We want to sell a cryptex as a gift: a hand-held puzzle lock for a rolled note, a ring or a key. You set a six-letter word on lettered dials, between marks on two ornate, old-looking ends, and pull the thing apart. Any letter of the alphabet must work in any place. We plan on 50,000 a year, used indoors and handled by everyone at the party.

Shut, it should be no more than 155 mm long and 60 mm across. It should feel like a treasure, so 600 to 800 g. The room inside must take something 70 mm long and 23 mm across, and a finger should be able to get the note out. With even one letter wrong, it may give no more than 1.5 mm, and it must bear a 150 N pull without damage, because people will try. With the word right, it should slide apart at 15 N or less.

Each dial should turn at 0.01 to 0.08 N m in any position, stay where it's put and not drag its neighbour along. People will twist the ends too, so the reading marks must stay in line. Nothing on the outside may give the word away. The owner must be able to change the word at home with one small tool, but only once it's open.

## Design

**What has to be settled**

The hard cases are a 150 N pull resting on one wrong dial, a 23 mm room inside a 60 mm body, and a word that the owner can change. Six dials of 26 fields give 26⁶ = 308,915,776 words.

**1. Put the room inside the dials**

A separate room beyond the dials would be simple. But six dials at a comfortable 12.5 mm pitch take 75 mm, and the room takes 70 mm. That leaves 10 mm of the 155 mm for both ends.

So the room is a storage tube that slides inside the dials. It carries a row of lugs. An outer tube, fixed to the other cap, guides it and carries the dials. Each dial has an inward lip with one gate, and six gates in line let the lugs out. The shut length comes to 139.4 mm and the largest diameter, at the end discs, to 54 mm.

**2. Make each dial in two pieces**

A one-piece dial fixes its letter to its gate, and so fixes the word. Here a code ring carries the gate and 26 outside flutes. A letter ring slips over it, with one rib in a flute. Moving the rib by a flute changes the letter.

The letter ring is 9.4 mm wide in a 9.6 mm space, so the code rings carry the pull and the letter ring stays free. Its fields are about 5 mm wide, parted by 26 grooves. Each field carries a letter in straight strokes, 4 mm high and about 0.2 mm deep, which reads with the fixed cap on the left.

**3. Choose the metal by weight**

Zinc gives about 710 g. The same shapes in brass would weigh about 900 g (710 × 8.5/6.7), and in aluminium about 290 g. Both miss the range. Zinc also die casts the lugs, flutes and ornament in one shot, which suits 50,000 products and 300,000 of each ring a year.

**4. Carry 150 N from cap to cap**

The pull runs from cap to M4 screw, storage tube, lug, lip, code rings, collar, two collar screws, outer tube, the other M4 screw and the other cap.

- Leading lug: it is pointed to find the gates, which leaves 3.2 mm at its full 3 mm width. The load acts about 2 mm outside its root: 150 × 2/(3 × 3.2²/6) ≈ 59 MPa.
- Lip: 2.4 mm thick, loaded 2.4 mm from its root. If only the 3 mm under the lug worked, 150 × 2.4/(3 × 2.4²/6) = 125 MPa. Zinc yields at about 220 MPa.
- Ring stack: 150 N on 164 mm² of thrust face averages 0.9 MPa, with more on the lugs' side.
- Collar screws: the lugs press 19 mm off centre, so the collar levers on the tube's end, about 16.5 mm to the other side. Each screw takes 75 × (19 + 16.5)/16.5 ≈ 160 N, and 160/4.15 = 39 MPa in shear on its plain 2.3 mm tip.
- Screw tips: thread crests would press locally on the outer tube's zinc at an estimated 400 MPa, above its yield. The plain tips bear on 1.2 mm of its wall: 160/(2.3 × 1.2) = 58 MPa, or 174 MPa if only a third of that worked.

The lugs stand 1.1 mm above the lips. The code rings are cast 0.02 mm lower to make room for their dry film, so the dials keep 0.75 mm of end play before plating and turn freely when locked.

**5. Guide the slide and keep the marks in line**

The storage tube is 30.7 mm across in a 31 mm bore. A casting core needs taper: at 0.6 degrees over 92 mm, the bore would be 0.96 mm a side wider at one end. So the outer tube is bored parallel after casting.

A 3 mm spine under the lugs runs in a 3.4 mm slot and stops the ends turning. Two unlike pegs on each tube, 5 and 4 mm thick and 25 mm apart, let each cap band go on one way only, with its arrow over the slot.

**6. Hold each dial where it is set**

A 42 g dial lying on the tube has only about 0.0015 N m of friction, far below 0.01. A ball and spring under each dial would click, but adds twelve small parts and needs depth that a 2 mm tube wall lacks.

One comb of 0.3 mm phosphor bronze does the job, with two curved fingers in each dial's bore. Each finger is pressed in 0.6 mm: 3 × 110,000 × 0.0101/10.5³ × 0.6 ≈ 1.7 N. With the reaction on the tube's far side, at a friction of 0.2, that is about 0.021 N m. In exchange there are no clicks, and the letter is set by eye. The gates forgive about 2.7 degrees, or 1.2 mm at the rim.

**7. Hide the way in**

The collar holds the dials on the outer tube. Its two screws lie under the pull cap when the lock is shut, and one 2 mm hexagon key frees them when it is open. The cap screws are driven from inside the tubes. The code ring is fed on its hidden spigot, so no casting scar shows where the gate is.

**Making**

- Letter ring and code ring: die cast along the axis, so ticks, rib, flutes and gate follow the pull. The letters face outward, so a laser cuts them after casting.
- Storage tube: die cast, parted through the lugs. The outside stays a true cylinder and a core slide forms the room.
- Outer tube: die cast, parted lengthwise, then bored and drilled. The slot faces one die half and the spring's pocket the other.
- Cap band: die cast with four side slides, because the scrolls face outward all round.
- End disc: two-part die, then drilled and tapped. One casting serves both ends.
- Collar: die cast along its axis, then drilled and tapped.
- Friction spring: blanked from strip, fingers then curved.
- Finish: copper and brass plate, 0.012 mm thick, which the running clearances allow for. Lacquer goes on the visible castings and the storage tube, and dark lacquer fills the letters. A bonded dry film, 0.01 mm thick, goes on the code rings' end faces, lips and bores.
- Bought: two M4 × 12 pan head screws with spring lock washers, and two M3 × 5 button head screws with their last 1.8 mm turned down to a plain 2.3 mm tip.

**Assembly**

1. Stake the spring on the outer tube. Add a cap band and an end disc, and drive the M4 screw from inside.
2. Slip each letter ring over its code ring, with the chosen letter over the gate.
3. Slide the dials onto the dry tube, flange first. A dial put on backward makes the stack over 2 mm longer, far more than its end play, so the collar won't seat.
4. Fit the collar, key in notch, and its two screws.
5. Cap the storage tube in the same way, set the word and slide it home.

**Check against the brief**

The tests and sums still to be done, named below, hold up the release.

- Size: met, 139.4 × 54 mm.
- Mass: met, about 710 g.
- Room: met, 81.5 mm long above the screw head and 26.2 mm across at its narrowest. A side window, about 60 mm long and at least 19 mm wide, admits a finger.
- Any six-letter word: met. Each dial has 26 positions and the whole alphabet.
- One wrong letter: shown at nominal sizes only, about 1.2 mm of movement with the collar screws' 0.1 mm of play. The last 0.3 mm is a thin margin for the castings' tolerances, which can take nearly all the dials' larger end play. Their sum from the collar to the leading lug has to be worked out, and the lugs' 1.1 mm gap cut if it runs over; then it is to be tested.
- 150 N pull: to be tested. The sums leave margin as far as they go, with 58 MPa under the collar screws' plain tips. They leave out the tubes' 1.5 mm floors under the M4 screws, and a dial left between letters, whose lip may catch only a lug's edge. Both are to be worked out before release. Those tips, in close-fitting 2.4 mm holes, make the screws special parts.
- Opening at 15 N: to be tested. Only friction and weight resist, and the whole product weighs 7 N.
- Dial torque: to be tested. At a friction of 0.2 it is 0.021 N m lying down, up to about 0.042 upright, and 0.06 if the pull cap then hangs from the dials. Grease would give that only while it lasts: with bare metal both dry and upright, at least the lowest three dials would miss, at up to an estimated 0.15 N m. So the code rings' dry film is specified with a friction of 0.11 to 0.26. Lying with the arrows down, a dial's weight takes 0.0015 N m off the 0.021, which leaves 0.0195 × 0.11/0.2 ≈ 0.0107 N m at the least. With the pull cap hanging, the most is 0.06 × 0.26/0.2 = 0.078. Held by the pull cap, the lock hangs its heavier barrel from the dials instead. That position must still be worked into the film's upper limit and the neighbour's drag below. The test is whether the film keeps to that range as it wears.
- Dials stay put: to be tested. At a friction of 0.2 and with the pull cap hanging, a neighbour drags with at most about 0.018 N m, against the 0.021 that holds a dial. So the film's friction on the end faces may be at most 0.021/0.018 ≈ 1.17 times that in the bores.
- Marks in line: met within the play, about 0.7 degrees in the slot and 0.5 at each cap. How hard a twist the spine and pegs bear is to be tested.
- Word hidden: met for marks on the outside. A patient hand can still feel the word out by pulling while turning, since there are no false gates. Would the buyer accept that? False gates would use up the 0.3 mm left on a wrong letter's movement.
- Word change: met, two screws and one key, reachable only when open.
- Volume: not shown yet. Die casting suits it, but lasers must cut 300,000 × 26 = 7.8 million letters a year, so the time for each ring and the number of lasers need working out.
- Indoor use and many hands: to be tested. Lacquer covers the visible castings, but nothing shows yet how it bears sweat and rubbing.

Two more trade-offs remain. If every tolerance falls the wrong way, nearly all the end play goes, though the dials still aren't clamped. And the pointed ends mean that the cryptex lies on its rims and can't stand. On round rims it would roll off a table, and 0.7 kg hurts a foot, so the rims of both end discs have 12 flats all round, 0.8 mm deep. The cap bands' rims, which stand only 0.3 mm lower, have others in line. The flats reach 14 degrees to each side (cos 14° ≈ 26.2/27), so the cryptex lies still on any gentler slope. A knock can still roll it over their corners, so whether they are deep enough is to be tested.

design.py (build123d, millimetres) builds the pieces and their assembly, and ends with product, the parts list, where each made piece names the folder of its shop programs. Its other words: bodies: what moves as one, the first standing still; joins: how the copies of a body hold; joints: a tree, each at 0 in the pose drawn; after: joints that move first; holds_by: the pair that keeps a setting, or hand, or load; flexible: thin and springy; stops: copies that meet at the end of a range; order: each copy with the way it comes from, and how far; show: about six seconds of the product at work; stands: false if it is held, hung or bolted down; set: formed after fitting; comes_out: pulls right out; yearly: how many are made in a year; spec: the ratings, loads, sizes and flows of such a product.

FILE: design.py
"""Six-dial cryptex of plated zinc die castings: fixed cap on top, pull cap below, arrows toward +x."""
from math import cos, radians, sin, tan

from build123d import *


def lean(depth, angle):
    return depth * tan(radians(angle))


# Draft, degrees
DRAFT_OUT, DRAFT_IN, DRAFT_CORE = 1, 1.8, 0.6
PLAY, PLATING, FILM = 0.15, 0.012, 0.01  # a side: between running faces; copper and brass; dry film on the code rings

# Dials
DIALS, FIELDS, DIAL_PITCH, DIAL_GAP, CAP_GAP = 6, 26, 12.5, 0.1 + 2 * FILM, 0.15
FIELD, DIAL_H = 360 / FIELDS, DIAL_PITCH - DIAL_GAP
RING_R, RING_W = 25, 9.4  # the outside has draft
TICK_W, TICK_DEPTH = 0.7, 0.45
FLANGE_R, FLANGE_T = 24.3, 2.8
FLUTED_W = DIAL_H - FLANGE_T
CREST_R, FLUTE_R, FLUTE_AT = 23.5, 1.6, 24.2
LIP_T, LAND, LEAD_IN, HOLLOW_R = 2.4, 1.2, 0.8, 21.7
GATE_W, GATE_R, GATE_FLARE = 5, 20.5, 10
SPIGOT_R, SPIGOT_H = 20.2, 1.2  # it enters the next dial's hollow, so the dials stack one way only

# Letters, A to Z, in straight strokes: each pair of digits is a corner, x before y, on a grid of 4 by 6 units
LETTER_UNIT, LETTER_STROKE, LETTER_FLOOR_R = 0.6, 0.5, 24.65
LETTERS = ("0004264440 0242", "00063645443303 3342413000", "4536160501103041", "00063645413000", "40000646 0333", "000646 0333",
           "45361605011030414323", "0006 4046 0343", "1030 2026 1636", "4641301001", "0006 0313 461340", "060040",
           "0006234640", "00064046", "100105163645413010", "00063645443303", "100105163645413010 2240", "00063645443303 334240",
           "453616050413334241301001", "0646 2620", "060110304146", "062046", "0610243046", "0046 0640", "062346 2320", "06460040")

# Friction spring: a comb on the outer tube, with two curved fingers under each dial's lip
SPRING_T, BACK_W, FINGER_W = 0.3, 5, 4.5
FINGER_FLAT, FINGER_R, FINGER_ANGLE, FINGER_TIP = 3.4, 13, 53, 0.5
POCKET_R, POCKET_PLAY, POCKET_SPAN = 16.6, 0.3, 110
STUD_D, STUD_HOLE, STUD_HEAD_D, STUD_HEAD_H = 2, 2.1, 3, 0.4
SPRING_L = (DIALS - 1) * DIAL_PITCH + FINGER_W
FINGERS_Z = [DIAL_PITCH * (k - (DIALS - 1) / 2) for k in range(DIALS)]
STUDS_Z = [2 * DIAL_PITCH * k for k in (-1, 0, 1)]

# Cap band
BAND_R, BAND_H, BAND_BORE_R, FLOOR = 25.5, 12.4, 23.8, 1.5
RIM_R, RIM_T, RIM_EDGE, BEAD_W = 26.7, 2.1, 0.7, 1
RIBS, RIB_R, RIB_W = 12, 21.9, 1  # the first dial and the collar bear on them
SCROLLS, SCROLL_Z, RELIEF, STROKE = 10, 7.3, 0.35, 0.6  # the scrolls' strokes are flat on top
BOW = 64  # degrees in each arc of a scroll
COIL_R, COIL_PITCH, COIL_FROM, COIL_BOWS = 0.55, 1.8, 150, 8
HOOK_AT, HOOK_R, HOOK_FROM, HOOK_BOWS = (7, 1.7), 1.4, -62, 4
DOT_R, DOT_ANGLE = 0.35, 10.3
FRAME_W, ARROW_R = 11, 3.6  # the arrow between its two bars
SLIDES = 4

# End disc
DISC_R, DISC_T, DISC_H, DISC_EDGE = 27, 2.3, 18.3, 0.5
FACETS, FACET_R, FACET_EDGE = 12, 26.2, 0.3  # flats on the rims of discs and bands, in line, so that the product lies still
STEPS = ((21, 4.2), (20, 5.7), (19.2, 7.2))  # radius, top
CONE_R, CONE_Z, LEAN = 10.4, 12.4, 8
# inner and outer radius, foot, top, from and to in degrees, edge radius
ARCS = ((14.4, 18, STEPS[-1][1], 11.9, -144, 42, 1.2), (14.4, 18.2, STEPS[-1][1], 9.2, 86, 172, 0.4),
        (18.2, 24, DISC_T, 6, -84, 108, 1), (19, 22.3, DISC_T, 4, 131, 239, 0.3))
PULL_DISC_TURN = -60
BOSS_R, SOCKET_WALL, LEDGE_R, THREAD_Z, DRILL_Z = 4.2, 1.2, 23.5, 10, 11.5

# Tubes
TUBE_R, BORE_R, BORE_STOCK, BORE_Z, SLOT_W = 17.5, 15.5, 0.25, 4, 3.4
STOP_R, STOP_W, STOP_L = 19, 3, 12  # two pads that turn away a first dial put on backward
STORE_R, STORE_L, ROOM_R, PAD = BORE_R - PLAY, 87, 14, 3.4
LUG_W, LUG_L, LUG_R, LUG_GAP, SPINE_R, GUIDE_L = 3, 4.5, 19.8, 1.1, 17, 8
LUG_PITCH = DIAL_H + 2 * (PLATING + FILM)
NOSE_L, NOSE_W, PILOT_L = 3.5, 0.8, 1
SCALLOPS, SCALLOP_R, SCALLOP_PITCH, WINDOW_Z = 4, 11.5, 12.5, 44
PEGS, PEG_AT, PEG_L, PEG_PLAY = (5, 4), 12.5, 4, 0.2  # two unlike diameters key each cap one way
CAP_SCREW, CAP_SCREW_L, CAP_TAP_DRILL, CAP_HOLE = 4, 12, 3.3, 4.5  # ISO 7045 M4
WASHER_D, WASHER_BORE, WASHER_T = 7.6, 4.1, 0.9  # DIN 127 B M4

# Collar: its shoulder and key meet the outer tube's end, which lines up the screws' holes
SLEEVE_R, SLEEVE_L, SHOULDER_T, FUNNEL, RECESS_DEPTH = 21.5, 7, 1.5, 0.9, 2
NOTCH_W, NOTCH_R, KEY_W, KEY_H, KEY_PLAY = 4, 20.2, 3, 2.5, 0.2
# The screws' heads seat on the collar, and their plain tips stand in plain holes of the outer tube, short of its bore
COLLAR_SCREW, COLLAR_SCREW_L, SCREW_Z, FLAT_AT = 3, 5, 3.5, 21  # ISO 7380 M3, with the tip turned down
TIP_D, TIP_L, TIP_HOLE = 2.3, 1.8, 2.4

# Heights in the product
COLLAR_Z = DISC_H + BAND_H
STACK_Z = COLLAR_Z + FLANGE_T
DIAL_Z = [STACK_Z + DIAL_GAP + DIAL_PITCH * k for k in reversed(range(DIALS))]
SPRING_Z = (DIAL_Z[0] + DIAL_Z[-1] + LAND) / 2
TOP_CAP_Z = DIAL_Z[0] + DIAL_H + CAP_GAP
STORE_Z, TUBE_Z = DISC_H + FLOOR, TOP_CAP_Z + BAND_H - FLOOR
TUBE_L = TUBE_Z - COLLAR_Z + SLEEVE_L
TIP_HOLE_Z = TUBE_Z - COLLAR_Z + SCREW_Z
STROKE_OPEN = 90

# The tubes as cast: outer radius, radius of the mouth, length
STORAGE_TUBE = STORE_R, ROOM_R, STORE_L
OUTER_TUBE = TUBE_R, BORE_R - BORE_STOCK, TUBE_L

UP = (Align.CENTER, Align.CENTER, Align.MIN)
OUTWARD = (Align.MIN, Align.CENTER)


def profile(*corners):
    """A half section to revolve about z, from corners (r, z) or (r, z, fillet); a negative fillet is a chamfer."""
    with BuildSketch(Plane.XZ) as section:
        Polygon(*[c[:2] for c in corners], align=None)
        for r, z, size in [c for c in corners if len(c) == 3]:
            (fillet if size > 0 else chamfer)(section.vertices().sort_by_distance((r, z, 0))[0], abs(size))
    return section.sketch


def pegs(z, height, extra=0):
    """The two tapered pegs of a tube, from the level z up or down; extra widens them into holes or bosses."""
    with BuildPart() as pair:
        with BuildSketch(Plane.XY.offset(z)):
            for d, x in zip(PEGS, (PEG_AT, -PEG_AT)):
                with Locations((x, 0)):
                    Circle((d + extra) / 2)
        extrude(amount=height, taper=DRAFT_IN)
    return pair.part


def screw_hole(z, height):
    """The cored hole for a cap screw, which widens from the level z up or down."""
    with BuildPart() as hole:
        with BuildSketch(Plane.XY.offset(z)):
            Circle(CAP_HOLE / 2)
        extrude(amount=height, taper=-DRAFT_IN)
    return hole.part


def flute(radius):
    """A round bar along the code ring's drafted side, up to its flange."""
    way = Vector(lean(FLUTED_W, DRAFT_IN), 0, FLUTED_W)
    with BuildPart() as bar:
        with BuildSketch():
            with Locations((FLUTE_AT - way.X, 0)):
                Circle(radius)
        extrude(amount=way.length, dir=way.normalized())
    return bar.part


def letter(lines):
    """One letter, upright in x and y."""
    with BuildSketch() as drawn:
        for line in lines.split():
            corners = [Vector(int(x) - 2, int(y) - 3, 0) * LETTER_UNIT for x, y in zip(line[::2], line[1::2])]
            for a, b in zip(corners, corners[1:]):
                along = (b - a).normalized() * (LETTER_STROKE / 2)
                across, end = Vector(-along.Y, along.X, 0), along * 0.7
                Polygon(a - end - across, b + end - across, b + end + across, a - end + across, align=None)
    return drawn.sketch


def engraving():
    """What the laser cuts from a letter ring's fields; the word reads from the fixed cap to the pull cap."""
    with BuildPart() as cut:
        for k, lines in enumerate(LETTERS):
            out = Vector(cos(radians(k * FIELD)), sin(radians(k * FIELD)), 0)
            with BuildSketch(Plane(origin=out * LETTER_FLOOR_R + Vector(0, 0, RING_W / 2), x_dir=(0, 0, -1), z_dir=out)):
                add(letter(lines))
            extrude(amount=1)
    return cut.part


def make_letter_ring(engraved=True):
    spread = lean(RING_W, DRAFT_IN)
    with BuildPart() as bore:  # one rib stays, which keys the ring in a flute
        Cone(CREST_R + PLAY - spread, CREST_R + PLAY, RING_W, align=UP)
        add(flute(FLUTE_R - PLAY), mode=Mode.SUBTRACT)
    with BuildPart() as tick:
        with BuildSketch(Plane.XY.offset(-1)):
            with Locations((RING_R - TICK_DEPTH - lean(RING_W + 1, DRAFT_OUT), 0)):
                Trapezoid(2 * TICK_W, 2 * TICK_DEPTH, 60, rotation=90, align=(Align.CENTER, Align.MAX))
        extrude(amount=RING_W + 2, dir=(lean(1, DRAFT_OUT), 0, 1))
    with BuildPart() as ring:
        Cone(RING_R - lean(RING_W, DRAFT_OUT), RING_R, RING_W, align=UP)
        add(bore.part, mode=Mode.SUBTRACT)
        with PolarLocations(0, FIELDS, FIELD / 2):
            add(tick.part, mode=Mode.SUBTRACT)
        if engraved:
            add(engraving(), mode=Mode.SUBTRACT)
    return ring.part


def gate(radius, width, above, below):
    """The notch that lets the lugs pass: narrowest at z = 0, and flared below, where they come in."""
    with BuildPart() as notch:
        with BuildSketch() as waist:
            RectangleRounded(radius, width, 0.4, align=OUTWARD)
        extrude(waist.sketch, above, taper=-DRAFT_IN)
        extrude(waist.sketch, -below, taper=-GATE_FLARE)
    return notch.part


def make_code_ring():
    bore, spread = TUBE_R + PLAY, lean(FLUTED_W, DRAFT_IN)
    with BuildPart() as ring:  # both edges of the lip are bevelled, to ride over the spring's fingers
        revolve(profile((bore, 0), (bore + LEAD_IN, -SPIGOT_H), (SPIGOT_R - lean(SPIGOT_H, LEAN), -SPIGOT_H), (SPIGOT_R, 0),
                        (CREST_R - spread, 0), (CREST_R, FLUTED_W), (FLANGE_R - lean(FLANGE_T, DRAFT_OUT), FLUTED_W),
                        (FLANGE_R, DIAL_H), (HOLLOW_R, DIAL_H), (HOLLOW_R - lean(DIAL_H - LIP_T, DRAFT_IN), LIP_T, -0.4),
                        (bore + LEAD_IN, LIP_T), (bore + lean(LAND, DRAFT_IN), LAND)))
        with PolarLocations(0, FIELDS):
            add(flute(FLUTE_R), mode=Mode.SUBTRACT)
        add(gate(GATE_R, GATE_W, LIP_T + 1, SPIGOT_H), mode=Mode.SUBTRACT)
    return ring.part


def make_friction_spring():
    """Drawn free: the fingers stand 0.6 beyond the dials' bore. They curve so gently that they bridge a gate."""
    with BuildPart() as spring:
        with BuildSketch() as section:
            with BuildLine():
                arcs = [CenterArc((FINGER_R - POCKET_R, FINGER_FLAT), r, 180, -FINGER_ANGLE) for r in (FINGER_R, FINGER_R + SPRING_T)]
                Polyline(arcs[0] @ 0, (-POCKET_R, 0), (-POCKET_R - SPRING_T, 0), arcs[1] @ 0)
                Polyline(arcs[0] @ 1, *[arc @ 1 + (arc % 1) * FINGER_TIP for arc in arcs], arcs[1] @ 1)
            make_face()
            mirror(about=Plane.XZ)
        extrude(amount=SPRING_L / 2, both=True)
        with BuildSketch(Plane.YZ):
            with GridLocations(BACK_W + TUBE_R, DIAL_PITCH, 2, DIALS - 1):
                RectangleRounded(TUBE_R, DIAL_PITCH - FINGER_W, 0.6)
            with Locations([(0, z) for z in STUDS_Z]):
                Circle(STUD_HOLE / 2)
        extrude(amount=-TUBE_R, mode=Mode.SUBTRACT)
    return spring.part


def scroll_arm(offset, way, bow):
    """One arm of a scroll, a coil, a straight stem and a hook, as a slide sees it from offset degrees to the side."""
    def seen(centre, r, angle):
        u, v = way * (centre[0] + r * cos(radians(angle))), way * (centre[1] + r * sin(radians(angle)))
        return BAND_R * sin(radians(offset) + u / BAND_R), SCROLL_Z + v

    def coil(k, side):
        return seen((0, 0), COIL_R + COIL_PITCH * k * BOW / 360 + side * STROKE / 2, COIL_FROM + k * BOW)

    def hook(k, side):
        return seen(HOOK_AT, HOOK_R + side * STROKE / 2, HOOK_FROM + k * BOW)

    with BuildSketch() as arm:
        with BuildLine():
            for side in (1, -1):
                for curve, bows in ((coil, COIL_BOWS), (hook, HOOK_BOWS)):
                    for k in range(bows):
                        bow(curve(k, side), curve(k + 0.5, side), curve(k + 1, side))
                Line(coil(COIL_BOWS, side), hook(0, side))
            bow(coil(0, 1), coil(-0.4, 0), coil(0, -1))
            bow(hook(HOOK_BOWS, 1), hook(HOOK_BOWS + 0.17, 0), hook(HOOK_BOWS, -1))
        make_face()
    return arm.sketch


def ground(slide, bow):
    """The sunken ground round the ornament in one slide's quarter; its walls run along that slide's pull."""
    span, low, high = 360 / SLIDES, RIM_T + BEAD_W, BAND_H - BEAD_W
    offsets = [(360 * k / SCROLLS - slide + 180) % 360 - 180 for k in range(1, SCROLLS)]
    halves = [(o, way) for o in offsets for way in (1, -1) if abs(o + way * DOT_ANGLE) < span / 2 + 5]
    arms = [scroll_arm(*half, bow) for half in halves]
    with BuildPart() as sunk:
        with BuildSketch(Plane.YZ.rotated((0, 0, slide))):
            with Locations((-RIM_R, low)):
                Rectangle(2 * RIM_R, high - low, align=Align.MIN)
            add(arms, mode=Mode.SUBTRACT)
            with Locations([(BAND_R * sin(radians(o + way * DOT_ANGLE)), SCROLL_Z) for o, way in halves]):
                Circle(DOT_R, mode=Mode.SUBTRACT)
            if slide == 0:  # the arrow takes the place of one scroll
                with Locations((-FRAME_W / 2, SCROLL_Z), (FRAME_W / 2, SCROLL_Z)):
                    Rectangle(BEAD_W, BAND_H, mode=Mode.SUBTRACT)
                with Locations((0, SCROLL_Z + ARROW_R / 4)):
                    RegularPolygon(ARROW_R, 3, rotation=-90, mode=Mode.SUBTRACT)
                    RegularPolygon(ARROW_R - 2.5 * STROKE, 3, rotation=-90)
        extrude(amount=DISC_R)
        with Locations(Rot(0, 0, slide - span / 2)):
            Box(2 * RIM_R, 2 * RIM_R, BAND_H, align=Align.MIN, mode=Mode.INTERSECT)
        Cylinder(BAND_R - RELIEF, BAND_H, align=UP, mode=Mode.SUBTRACT)
    return sunk.part


def facet(height):
    """What one flat takes off a rim of this height; its long edges are bevelled."""
    inner = FACET_R - FACET_EDGE - 0.1
    with BuildPart() as cut:
        with BuildSketch(Plane.XZ):
            Polygon((inner, -0.1), (DISC_R + 1, -0.1), (DISC_R + 1, height + 0.1), (inner, height + 0.1),
                    (FACET_R - lean(height, DRAFT_OUT), height - FACET_EDGE), (FACET_R, FACET_EDGE), align=None)
        extrude(amount=DISC_R / 4, both=True)  # past the flat's ends, but short of the next flat's cut
    return cut.part


def make_cap_band(bow=ThreePointArc):
    depth = BAND_H - FLOOR
    with BuildPart() as band:
        revolve(profile((BAND_BORE_R, 0), (RIM_R, 0, RIM_EDGE), (RIM_R, RIM_T, RIM_EDGE), (BAND_R, RIM_T, -0.25), (BAND_R, BAND_H, RIM_EDGE),
                        (0, BAND_H), (0, depth), (BAND_BORE_R - lean(depth, DRAFT_IN), depth, -0.6)))
        with BuildSketch():
            with PolarLocations(RIB_R, RIBS, 180 / RIBS):
                Rectangle(BAND_BORE_R + 0.5 - RIB_R, RIB_W, align=OUTWARD)
        extrude(amount=depth + FLOOR / 2, taper=-DRAFT_IN)
        add([pegs(depth, FLOOR, PEG_PLAY), screw_hole(BAND_H, -FLOOR)], mode=Mode.SUBTRACT)
        for k in range(SLIDES):
            add(ground(360 * k / SLIDES, bow), mode=Mode.SUBTRACT)
        with PolarLocations(0, FACETS, 180 / FACETS):
            add(facet(RIM_T), mode=Mode.SUBTRACT)
    return band.part


def arc_wall(inner, outer, foot, top, start, end, edge):
    """A curved wall whose sides and ends lean."""
    with BuildPart() as wall:
        with BuildSketch(Plane.XY.offset(foot)):
            with BuildLine():
                back = CenterArc((0, 0), outer, start, end - start)
                front = CenterArc((0, 0), inner, start, end - start)
                Line(back @ 0, front @ 0)
                Line(back @ 1, front @ 1)
            make_face()
        extrude(amount=top - foot, dir=(0, 0, 1), taper=LEAN)
        fillet(wall.edges().group_by(Axis.Z)[-1].filter_by(GeomType.CIRCLE).sort_by(SortBy.RADIUS)[-1], edge)
    return wall.part


def disc_hollow():
    """The room under an end disc, round the screw's boss and two pairs of sockets for the pegs"""
    step_r, roof, ledge = STEPS[-1][0], STEPS[-1][1] - FLOOR, DISC_T - FLOOR
    _, outer, _, top, start, end, edge = ARCS[2]
    with BuildPart() as hollow:
        revolve(profile((BOSS_R, 0), (LEDGE_R + ledge, 0), (LEDGE_R, ledge), (step_r, ledge), (step_r - FLOOR, roof, -0.6),
                        (CONE_R - FLOOR + 0.3, roof, -0.6), (CONE_R - FLOOR, CONE_Z - 1, -0.5),
                        (BOSS_R + lean(CONE_Z, DRAFT_IN), CONE_Z + 1.2, -0.6)))
        add(arc_wall(step_r - 2, outer - FLOOR + 0.3, 0, top - FLOOR, start + 5, end - 5, edge))
        with Locations(Rot(), Rot(0, 0, PULL_DISC_TURN)):
            add(pegs(CONE_Z, -CONE_Z, 2 * SOCKET_WALL + 2 * lean(CONE_Z, DRAFT_IN)), mode=Mode.SUBTRACT)
            add(pegs(-FLOOR, FLOOR + roof, PEG_PLAY))
    return hollow.part


def make_end_disc(drilled=True):
    stairs, foot = [], DISC_T
    for r, top in STEPS:
        stairs += [(r, foot), (r - lean(top - foot, LEAN), top, -0.25)]
        foot = top
    with BuildPart() as disc:
        revolve(profile((0, 0), (DISC_R, 0, DISC_EDGE), (DISC_R, DISC_EDGE + 0.1), (DISC_R - 0.15, DISC_T, 0.9), *stairs,
                        (CONE_R + 0.3, foot), (CONE_R, CONE_Z, 0.5), (0.5, DISC_H, 1.5), (0, DISC_H)))
        add([arc_wall(*arc) for arc in ARCS])
        for z in (DISC_T, foot):
            chamfer(disc.edges().filter_by_position(Axis.Z, z - 0.01, z + 0.01).filter_by(lambda e: e.is_interior), 0.25)
        add(disc_hollow(), mode=Mode.SUBTRACT)
        with PolarLocations(0, FACETS, 180 / FACETS):
            add(facet(DISC_T), mode=Mode.SUBTRACT)
        if drilled:
            revolve(profile((0, 0), (CAP_SCREW / 2, 0), (CAP_SCREW / 2, THREAD_Z), (CAP_TAP_DRILL / 2, THREAD_Z),
                            (CAP_TAP_DRILL / 2, DRILL_Z), (0, DRILL_Z + lean(CAP_TAP_DRILL / 2, 31))), mode=Mode.SUBTRACT)
    return disc.part


def tube(radius, mouth_r, length):
    """A cast tube on a floor at z = 0, with the pegs that key its cap."""
    with BuildPart() as body:
        revolve(profile((0, 0), (radius, 0), (radius, length, -0.4), (mouth_r, length, -0.3),
                        (mouth_r - lean(length - FLOOR, DRAFT_CORE), FLOOR, -0.8), (0, FLOOR)))
        add(pegs(0, -PEG_L))
        add(screw_hole(0, FLOOR), mode=Mode.SUBTRACT)
    return body.part


def spring_pocket():
    """The room for the spring, round the outer tube's back."""
    half, depth = SPRING_L / 2 + POCKET_PLAY, TUBE_R + 1 - POCKET_R
    with BuildPart() as room:
        revolve(profile((POCKET_R, -half), (POCKET_R + depth, -half - lean(depth, LEAN)),
                        (POCKET_R + depth, half + lean(depth, LEAN)), (POCKET_R, half)), revolution_arc=POCKET_SPAN)
    return Rot(0, 0, 180 - POCKET_SPAN / 2) * room.part


def stud(staked):
    """A stud that holds the spring, rooted in the pocket's floor at z = 0; as cast, it carries the metal for its head."""
    with BuildPart() as pin:
        with Locations((0, 0, -SPRING_T)):
            Cylinder(STUD_D / 2, 2 * SPRING_T + (0 if staked else STUD_HEAD_H * (STUD_HEAD_D / STUD_D) ** 2), align=UP)
        if staked:
            with Locations((0, 0, SPRING_T)):
                Cylinder(STUD_HEAD_D / 2, STUD_HEAD_H, align=UP)
    return pin.part

def make_outer_tube(machined=True, staked=True):
    with BuildPart() as outer:
        add(tube(*OUTER_TUBE))
        with BuildSketch():
            with PolarLocations(BORE_R + 1, 2, 90):
                Rectangle(STOP_R - BORE_R - 1, STOP_W, align=OUTWARD)
        extrude(amount=STOP_L)
        # the slot for the lugs, and opposite it the notch for the collar's key
        for way, length, width in ((1, TUBE_L - BAND_H, SLOT_W), (-1, KEY_H + KEY_W / 2, KEY_W + KEY_PLAY)):
            with BuildSketch(Plane.YZ.offset(way * (BORE_R - 1.5))):
                with Locations((0, TUBE_L)):
                    SlotOverall(2 * length, width - 2 * lean(1.5, DRAFT_IN), rotation=90)
            extrude(amount=way * 4, taper=-DRAFT_IN, mode=Mode.SUBTRACT)
        with Locations((0, 0, TUBE_Z - SPRING_Z)):
            add(spring_pocket(), mode=Mode.SUBTRACT)
            with Locations([Location((-POCKET_R, 0, z), (0, -90, 0)) for z in STUDS_Z]):
                add(stud(staked))
        if machined:  # bored parallel, so that it guides the storage tube all the way
            revolve(profile((0, BORE_Z), (BORE_R, BORE_Z, 0.4), (BORE_R, TUBE_L - 0.3), (BORE_R + 0.3, TUBE_L), (0, TUBE_L)),
                    mode=Mode.SUBTRACT)
            with Locations(Plane.XZ * Pos(0, TIP_HOLE_Z)):
                Hole(TIP_HOLE / 2)
    return outer.part


def make_storage_tube():
    face, root, nose = STACK_Z - STORE_Z, STORE_R - 0.7, STORE_L - PILOT_L
    guide = face - RECESS_DEPTH - GUIDE_L
    lugs = [face + LIP_T + LUG_GAP + LUG_PITCH * k for k in range(DIALS)]
    with BuildPart() as row:  # a spine that runs in the slot, with a long lug that guides and six that lock; the leading one is pointed
        with BuildSketch(Plane.XZ) as side:
            Polygon((root, guide), (SPINE_R, guide), (SPINE_R, lugs[-1]), (LUG_R, lugs[-1]), (LUG_R, nose - NOSE_L),
                    (SPINE_R, nose), (root, nose), align=None)
            for z, length in ((guide, GUIDE_L), *((z, LUG_L) for z in lugs[:-1])):
                Polygon((SPINE_R, z), (LUG_R, z), (LUG_R, z + length - 1), (LUG_R - 1, z + length), (SPINE_R, z + length), align=None)
            fillet(side.vertices().filter_by(lambda v: v.X > root + 0.1), 0.3)
        extrude(amount=LUG_W / 2, both=True)
        with BuildSketch(Plane.YZ):
            Polygon((LUG_W / 2, nose - NOSE_L), (LUG_W / 2, nose), (NOSE_W / 2, nose), align=None)
            mirror(about=Plane.YZ)
        extrude(amount=LUG_R, mode=Mode.SUBTRACT)
    with BuildPart() as store:
        add([tube(*STORAGE_TUBE), row.part])
        with Locations((0.5 - STORE_R, 0)):  # flat pad for the die's gate
            Box(1, PAD, PAD, align=UP)
        with BuildSketch(Plane.XZ.offset(SCALLOP_R / 2)) as window:
            with Locations((0, WINDOW_Z)):
                with GridLocations(0, SCALLOP_PITCH, 1, SCALLOPS):
                    Circle(SCALLOP_R)
            fillet(window.vertices().filter_by(lambda v: abs(v.X) > 1), 1.5)
        extrude(amount=SCALLOP_R, taper=-DRAFT_IN, mode=Mode.SUBTRACT)
    return store.part

def make_collar(drilled=True):
    bore, mouth, recess_r = TUBE_R + 0.1, BORE_R + PLAY, SPIGOT_R + 0.4
    end, recess_z = -SLEEVE_L - SHOULDER_T, FLANGE_T - RECESS_DEPTH
    with BuildPart() as collar:
        revolve(profile((bore, -SLEEVE_L), (mouth, -SLEEVE_L), (mouth + FUNNEL, end), (SLEEVE_R + lean(end, DRAFT_OUT), end, -0.2),
                        (SLEEVE_R, 0, -0.3), (FLANGE_R - lean(FLANGE_T, DRAFT_OUT), 0, -0.3), (FLANGE_R, FLANGE_T),
                        (recess_r + lean(RECESS_DEPTH, LEAN), FLANGE_T), (recess_r, recess_z, -0.3),
                        (bore + lean(recess_z + SLEEVE_L, DRAFT_IN), recess_z, -0.4)))
        with BuildSketch(Plane.XY.offset(-SLEEVE_L)):
            with PolarLocations(mouth + 0.1, 1, 180):
                Rectangle(KEY_W, KEY_W, align=OUTWARD)
        extrude(amount=KEY_H, taper=DRAFT_IN)
        with Locations((0, 0, -SLEEVE_L)):
            add(gate(NOTCH_R, NOTCH_W, SLEEVE_L + FLANGE_T, SHOULDER_T), mode=Mode.SUBTRACT)
        with BuildSketch(Plane.YZ):  # flats for the screws' heads
            Polygon((FLAT_AT + lean(SCREW_Z, DRAFT_OUT), 0), (FLAT_AT + lean(end + SCREW_Z, DRAFT_OUT), end),
                    (FLANGE_R, end), (FLANGE_R, 0), align=None)
            mirror(about=Plane.YZ)
        extrude(amount=FLANGE_R, both=True, mode=Mode.SUBTRACT)
        if drilled:
            with Locations(Plane.XZ * Pos(0, -SCREW_Z)):
                Hole(COLLAR_SCREW / 2)
    return collar.part


def screw_blank(d, length, head_d, head_h, crown):
    return profile((0, -length), (d / 2, -length, -d / 8), (d / 2, 0), (head_d / 2, 0), (head_d / 2, head_h, crown), (0, head_h))


def make_cap_screw(head_d=8, head_h=3.1):
    with BuildPart() as screw:
        revolve(screw_blank(CAP_SCREW, CAP_SCREW_L, head_d, head_h, 1.6))
        with BuildSketch(Plane.XY.offset(head_h)):
            Rectangle(CAP_SCREW, 1)
            Rectangle(1, CAP_SCREW)
        extrude(amount=-2, mode=Mode.SUBTRACT)
    return screw.part


def make_collar_screw(head_d=5.7, head_h=1.65):
    with BuildPart() as screw:
        revolve(screw_blank(COLLAR_SCREW, COLLAR_SCREW_L - TIP_L, head_d, head_h, 1.4))
        revolve(profile((0, -COLLAR_SCREW_L), (TIP_D / 2, -COLLAR_SCREW_L, -0.3), (TIP_D / 2, 0), (0, 0)))
        with BuildSketch(Plane.XY.offset(head_h)):
            RegularPolygon(1, 6, major_radius=False)
        extrude(amount=-1.1, mode=Mode.SUBTRACT)
    return screw.part


def make_lock_washer():
    with BuildPart() as washer:
        with BuildSketch():
            Circle(WASHER_D / 2)
            Circle(WASHER_BORE / 2, mode=Mode.SUBTRACT)
            Rectangle(WASHER_D, 0.3, align=OUTWARD, mode=Mode.SUBTRACT)
        extrude(amount=WASHER_T)
    return washer.part


if __name__ == "__main__":
    letter_ring, code_ring, washer = make_letter_ring(), make_code_ring(), make_lock_washer()
    band, disc, cap_screw, collar_screw = make_cap_band(), make_end_disc(), make_cap_screw(), make_collar_screw()
    flip = Rot(180, 0, 0)
    assembly = Compound(children=[
        Pos(0, 0, STORE_Z) * make_storage_tube(),  # Storage tube-1
        Pos(0, 0, TUBE_Z) * flip * make_outer_tube(),  # Outer tube-1
        Pos(0, 0, TOP_CAP_Z) * band,  # Cap band-1
        Pos(0, 0, COLLAR_Z) * flip * band,  # Cap band-2
        Pos(0, 0, TOP_CAP_Z + BAND_H) * disc,  # End disc-1
        Pos(0, 0, DISC_H) * Rot(0, 0, PULL_DISC_TURN) * flip * disc,  # End disc-2
        Pos(0, 0, TUBE_Z - FLOOR) * flip * washer,  # Lock washer-1
        Pos(0, 0, STORE_Z + FLOOR) * washer,  # Lock washer-2
        Pos(0, 0, TUBE_Z - FLOOR - WASHER_T) * flip * cap_screw,  # Cap screw-1
        Pos(0, 0, STORE_Z + FLOOR + WASHER_T) * cap_screw,  # Cap screw-2
        Pos(0, 0, SPRING_Z) * make_friction_spring(),  # Friction spring-1
        Pos(0, 0, COLLAR_Z) * make_collar(),  # Collar-1
        *[Pos(0, way * (FLAT_AT + 0.02), COLLAR_Z - SCREW_Z) * Rot(-90 * way, 0, 0) * collar_screw for way in (1, -1)],  # Collar screw
        *[Pos(0, 0, z) * code_ring for z in DIAL_Z],  # Code ring
        *[Pos(0, 0, z) * letter_ring for z in DIAL_Z],  # Letter ring
    ])

NUMBERS = range(1, DIALS + 1)
WORD = {f"dial {n}": 0 for n in NUMBERS}  # as drawn the word is set: every gate lies over the slot
SCRAMBLED = {dial: letters * FIELD for dial, letters in zip(WORD, (3, -4, 2, -3, 4, -2))}
ABOVE, BELOW = [0, 0, 1], [0, 0, -1]
ANTIQUE, DARK, DARKER = "#856a38 antique brass", "#6e582e antique brass", "#5c462c antique brass"


def cap_steps(n, way):
    return [{"put": [f"Cap band-{n}"], "from": [0, 0, way], "travel": 20},
            {"put": [f"End disc-{n}"], "from": [0, 0, way], "travel": 10},
            {"put": [f"Lock washer-{n}"], "from": [0, 0, -way], "travel": 115},
            {"put": [f"Cap screw-{n}"], "from": [0, 0, -way], "travel": 115}]


def dial_steps(n):
    return [{"group": f"dial {n}", "steps": [{"put": [f"Code ring-{n}"]},
                                             {"put": [f"Letter ring-{n}"], "from": BELOW, "travel": 15}]},
            {"put": [f"@dial {n}"], "from": BELOW, "travel": 100}]


product = {
    "name": "Six-dial cryptex",
    "yearly": 50000,
    "pieces": {
        "Letter ring": {"folder": "letter_ring", "material": "zinc", "finish": "brass"},
        "Code ring": {"folder": "code_ring", "material": "zinc", "finish": ANTIQUE},
        "Friction spring": {"folder": "friction_spring", "material": "phosphor bronze", "finish": "phosphor bronze", "flexible": True},
        "Outer tube": {"folder": "outer_tube", "material": "zinc", "finish": "brass", "set": True},
        "Storage tube": {"folder": "storage_tube", "material": "zinc", "finish": ANTIQUE},
        "Cap band": {"folder": "cap_band", "material": "zinc", "finish": DARKER},
        "End disc": {"folder": "end_disc", "material": "zinc", "finish": DARK,
                     "threads": [{"male": False, "d": CAP_SCREW, "pitch": 0.7, "from": [0, 0, 0], "to": [0, 0, THREAD_Z]}]},
        "Collar": {"folder": "collar", "material": "zinc", "finish": ANTIQUE},
        "Cap screw": {"bought": f"ISO7045 M{CAP_SCREW}x{CAP_SCREW_L}"},
        "Lock washer": {"bought": "spring lock washer M4, DIN 127 B, 4.1 x 7.6 x 0.9", "material": "zinc steel", "finish": "zinc steel",
                        "grams": 0.2},
        "Collar screw": {"bought": f"ISO7380 M{COLLAR_SCREW}x{COLLAR_SCREW_L}"},  # its tip is then turned down
    },
    "bodies": {
        "store": ["Storage tube-1", "Cap band-2", "End disc-2", "Lock washer-2", "Cap screw-2"],
        "barrel": ["Outer tube-1", "Cap band-1", "End disc-1", "Lock washer-1", "Cap screw-1", "Friction spring-1",
                   "Collar-1", "Collar screw-1", "Collar screw-2"],
        **{f"dial {n}": [f"Code ring-{n}", f"Letter ring-{n}"] for n in NUMBERS},
    },
    "joins": [["Outer tube-1", "Friction spring-1", "stake"]],
    "joints": [
        {"name": "open", "type": "slide", "on": "store", "moves": "barrel", "at": [0, 0, COLLAR_Z], "axis": ABOVE,
         "range": [0, STROKE_OPEN], "after": WORD, "comes_out": True, "holds_by": "hand"},
        *[{"name": f"dial {n}", "type": "hinge", "on": "barrel", "moves": f"dial {n}", "at": [0, 0, z], "axis": ABOVE,
           "holds_by": ["Friction spring-1", f"Code ring-{n}"]} for n, z in zip(NUMBERS, DIAL_Z)],
    ],
    "stops": [{"joint": "open", "at": 0, "between": ["Collar-1", "Cap band-2"]}],
    "order": [
        {"group": "barrel", "steps": [
            {"put": ["Outer tube-1"]},
            {"put": ["Friction spring-1"], "from": [-1, 0, 0], "travel": 10},
            *cap_steps(1, 1),
            *[step for n in NUMBERS for step in dial_steps(n)],
            {"put": ["Collar-1"], "from": BELOW, "travel": 15},
            {"put": ["Collar screw-1"], "from": [0, 1, 0], "travel": 12},
            {"put": ["Collar screw-2"], "from": [0, -1, 0], "travel": 12}]},
        {"put": ["Storage tube-1"]},
        *cap_steps(2, -1),
        {"put": ["@barrel"], "from": ABOVE, "travel": STROKE_OPEN},
    ],
    "show": [{"move": SCRAMBLED, "seconds": 0.8}, *[{"move": {dial: 0}, "seconds": 0.4} for dial in WORD],
             {"move": {"open": STROKE_OPEN}, "seconds": 1.6}, {"move": {"open": 0}, "seconds": 1.3}],
    "stands": False,
    "spec": {"size": [54, 54, 140], "grams": 710,
             "loads": [{"joint": "open", "newtons": 150}]},
}
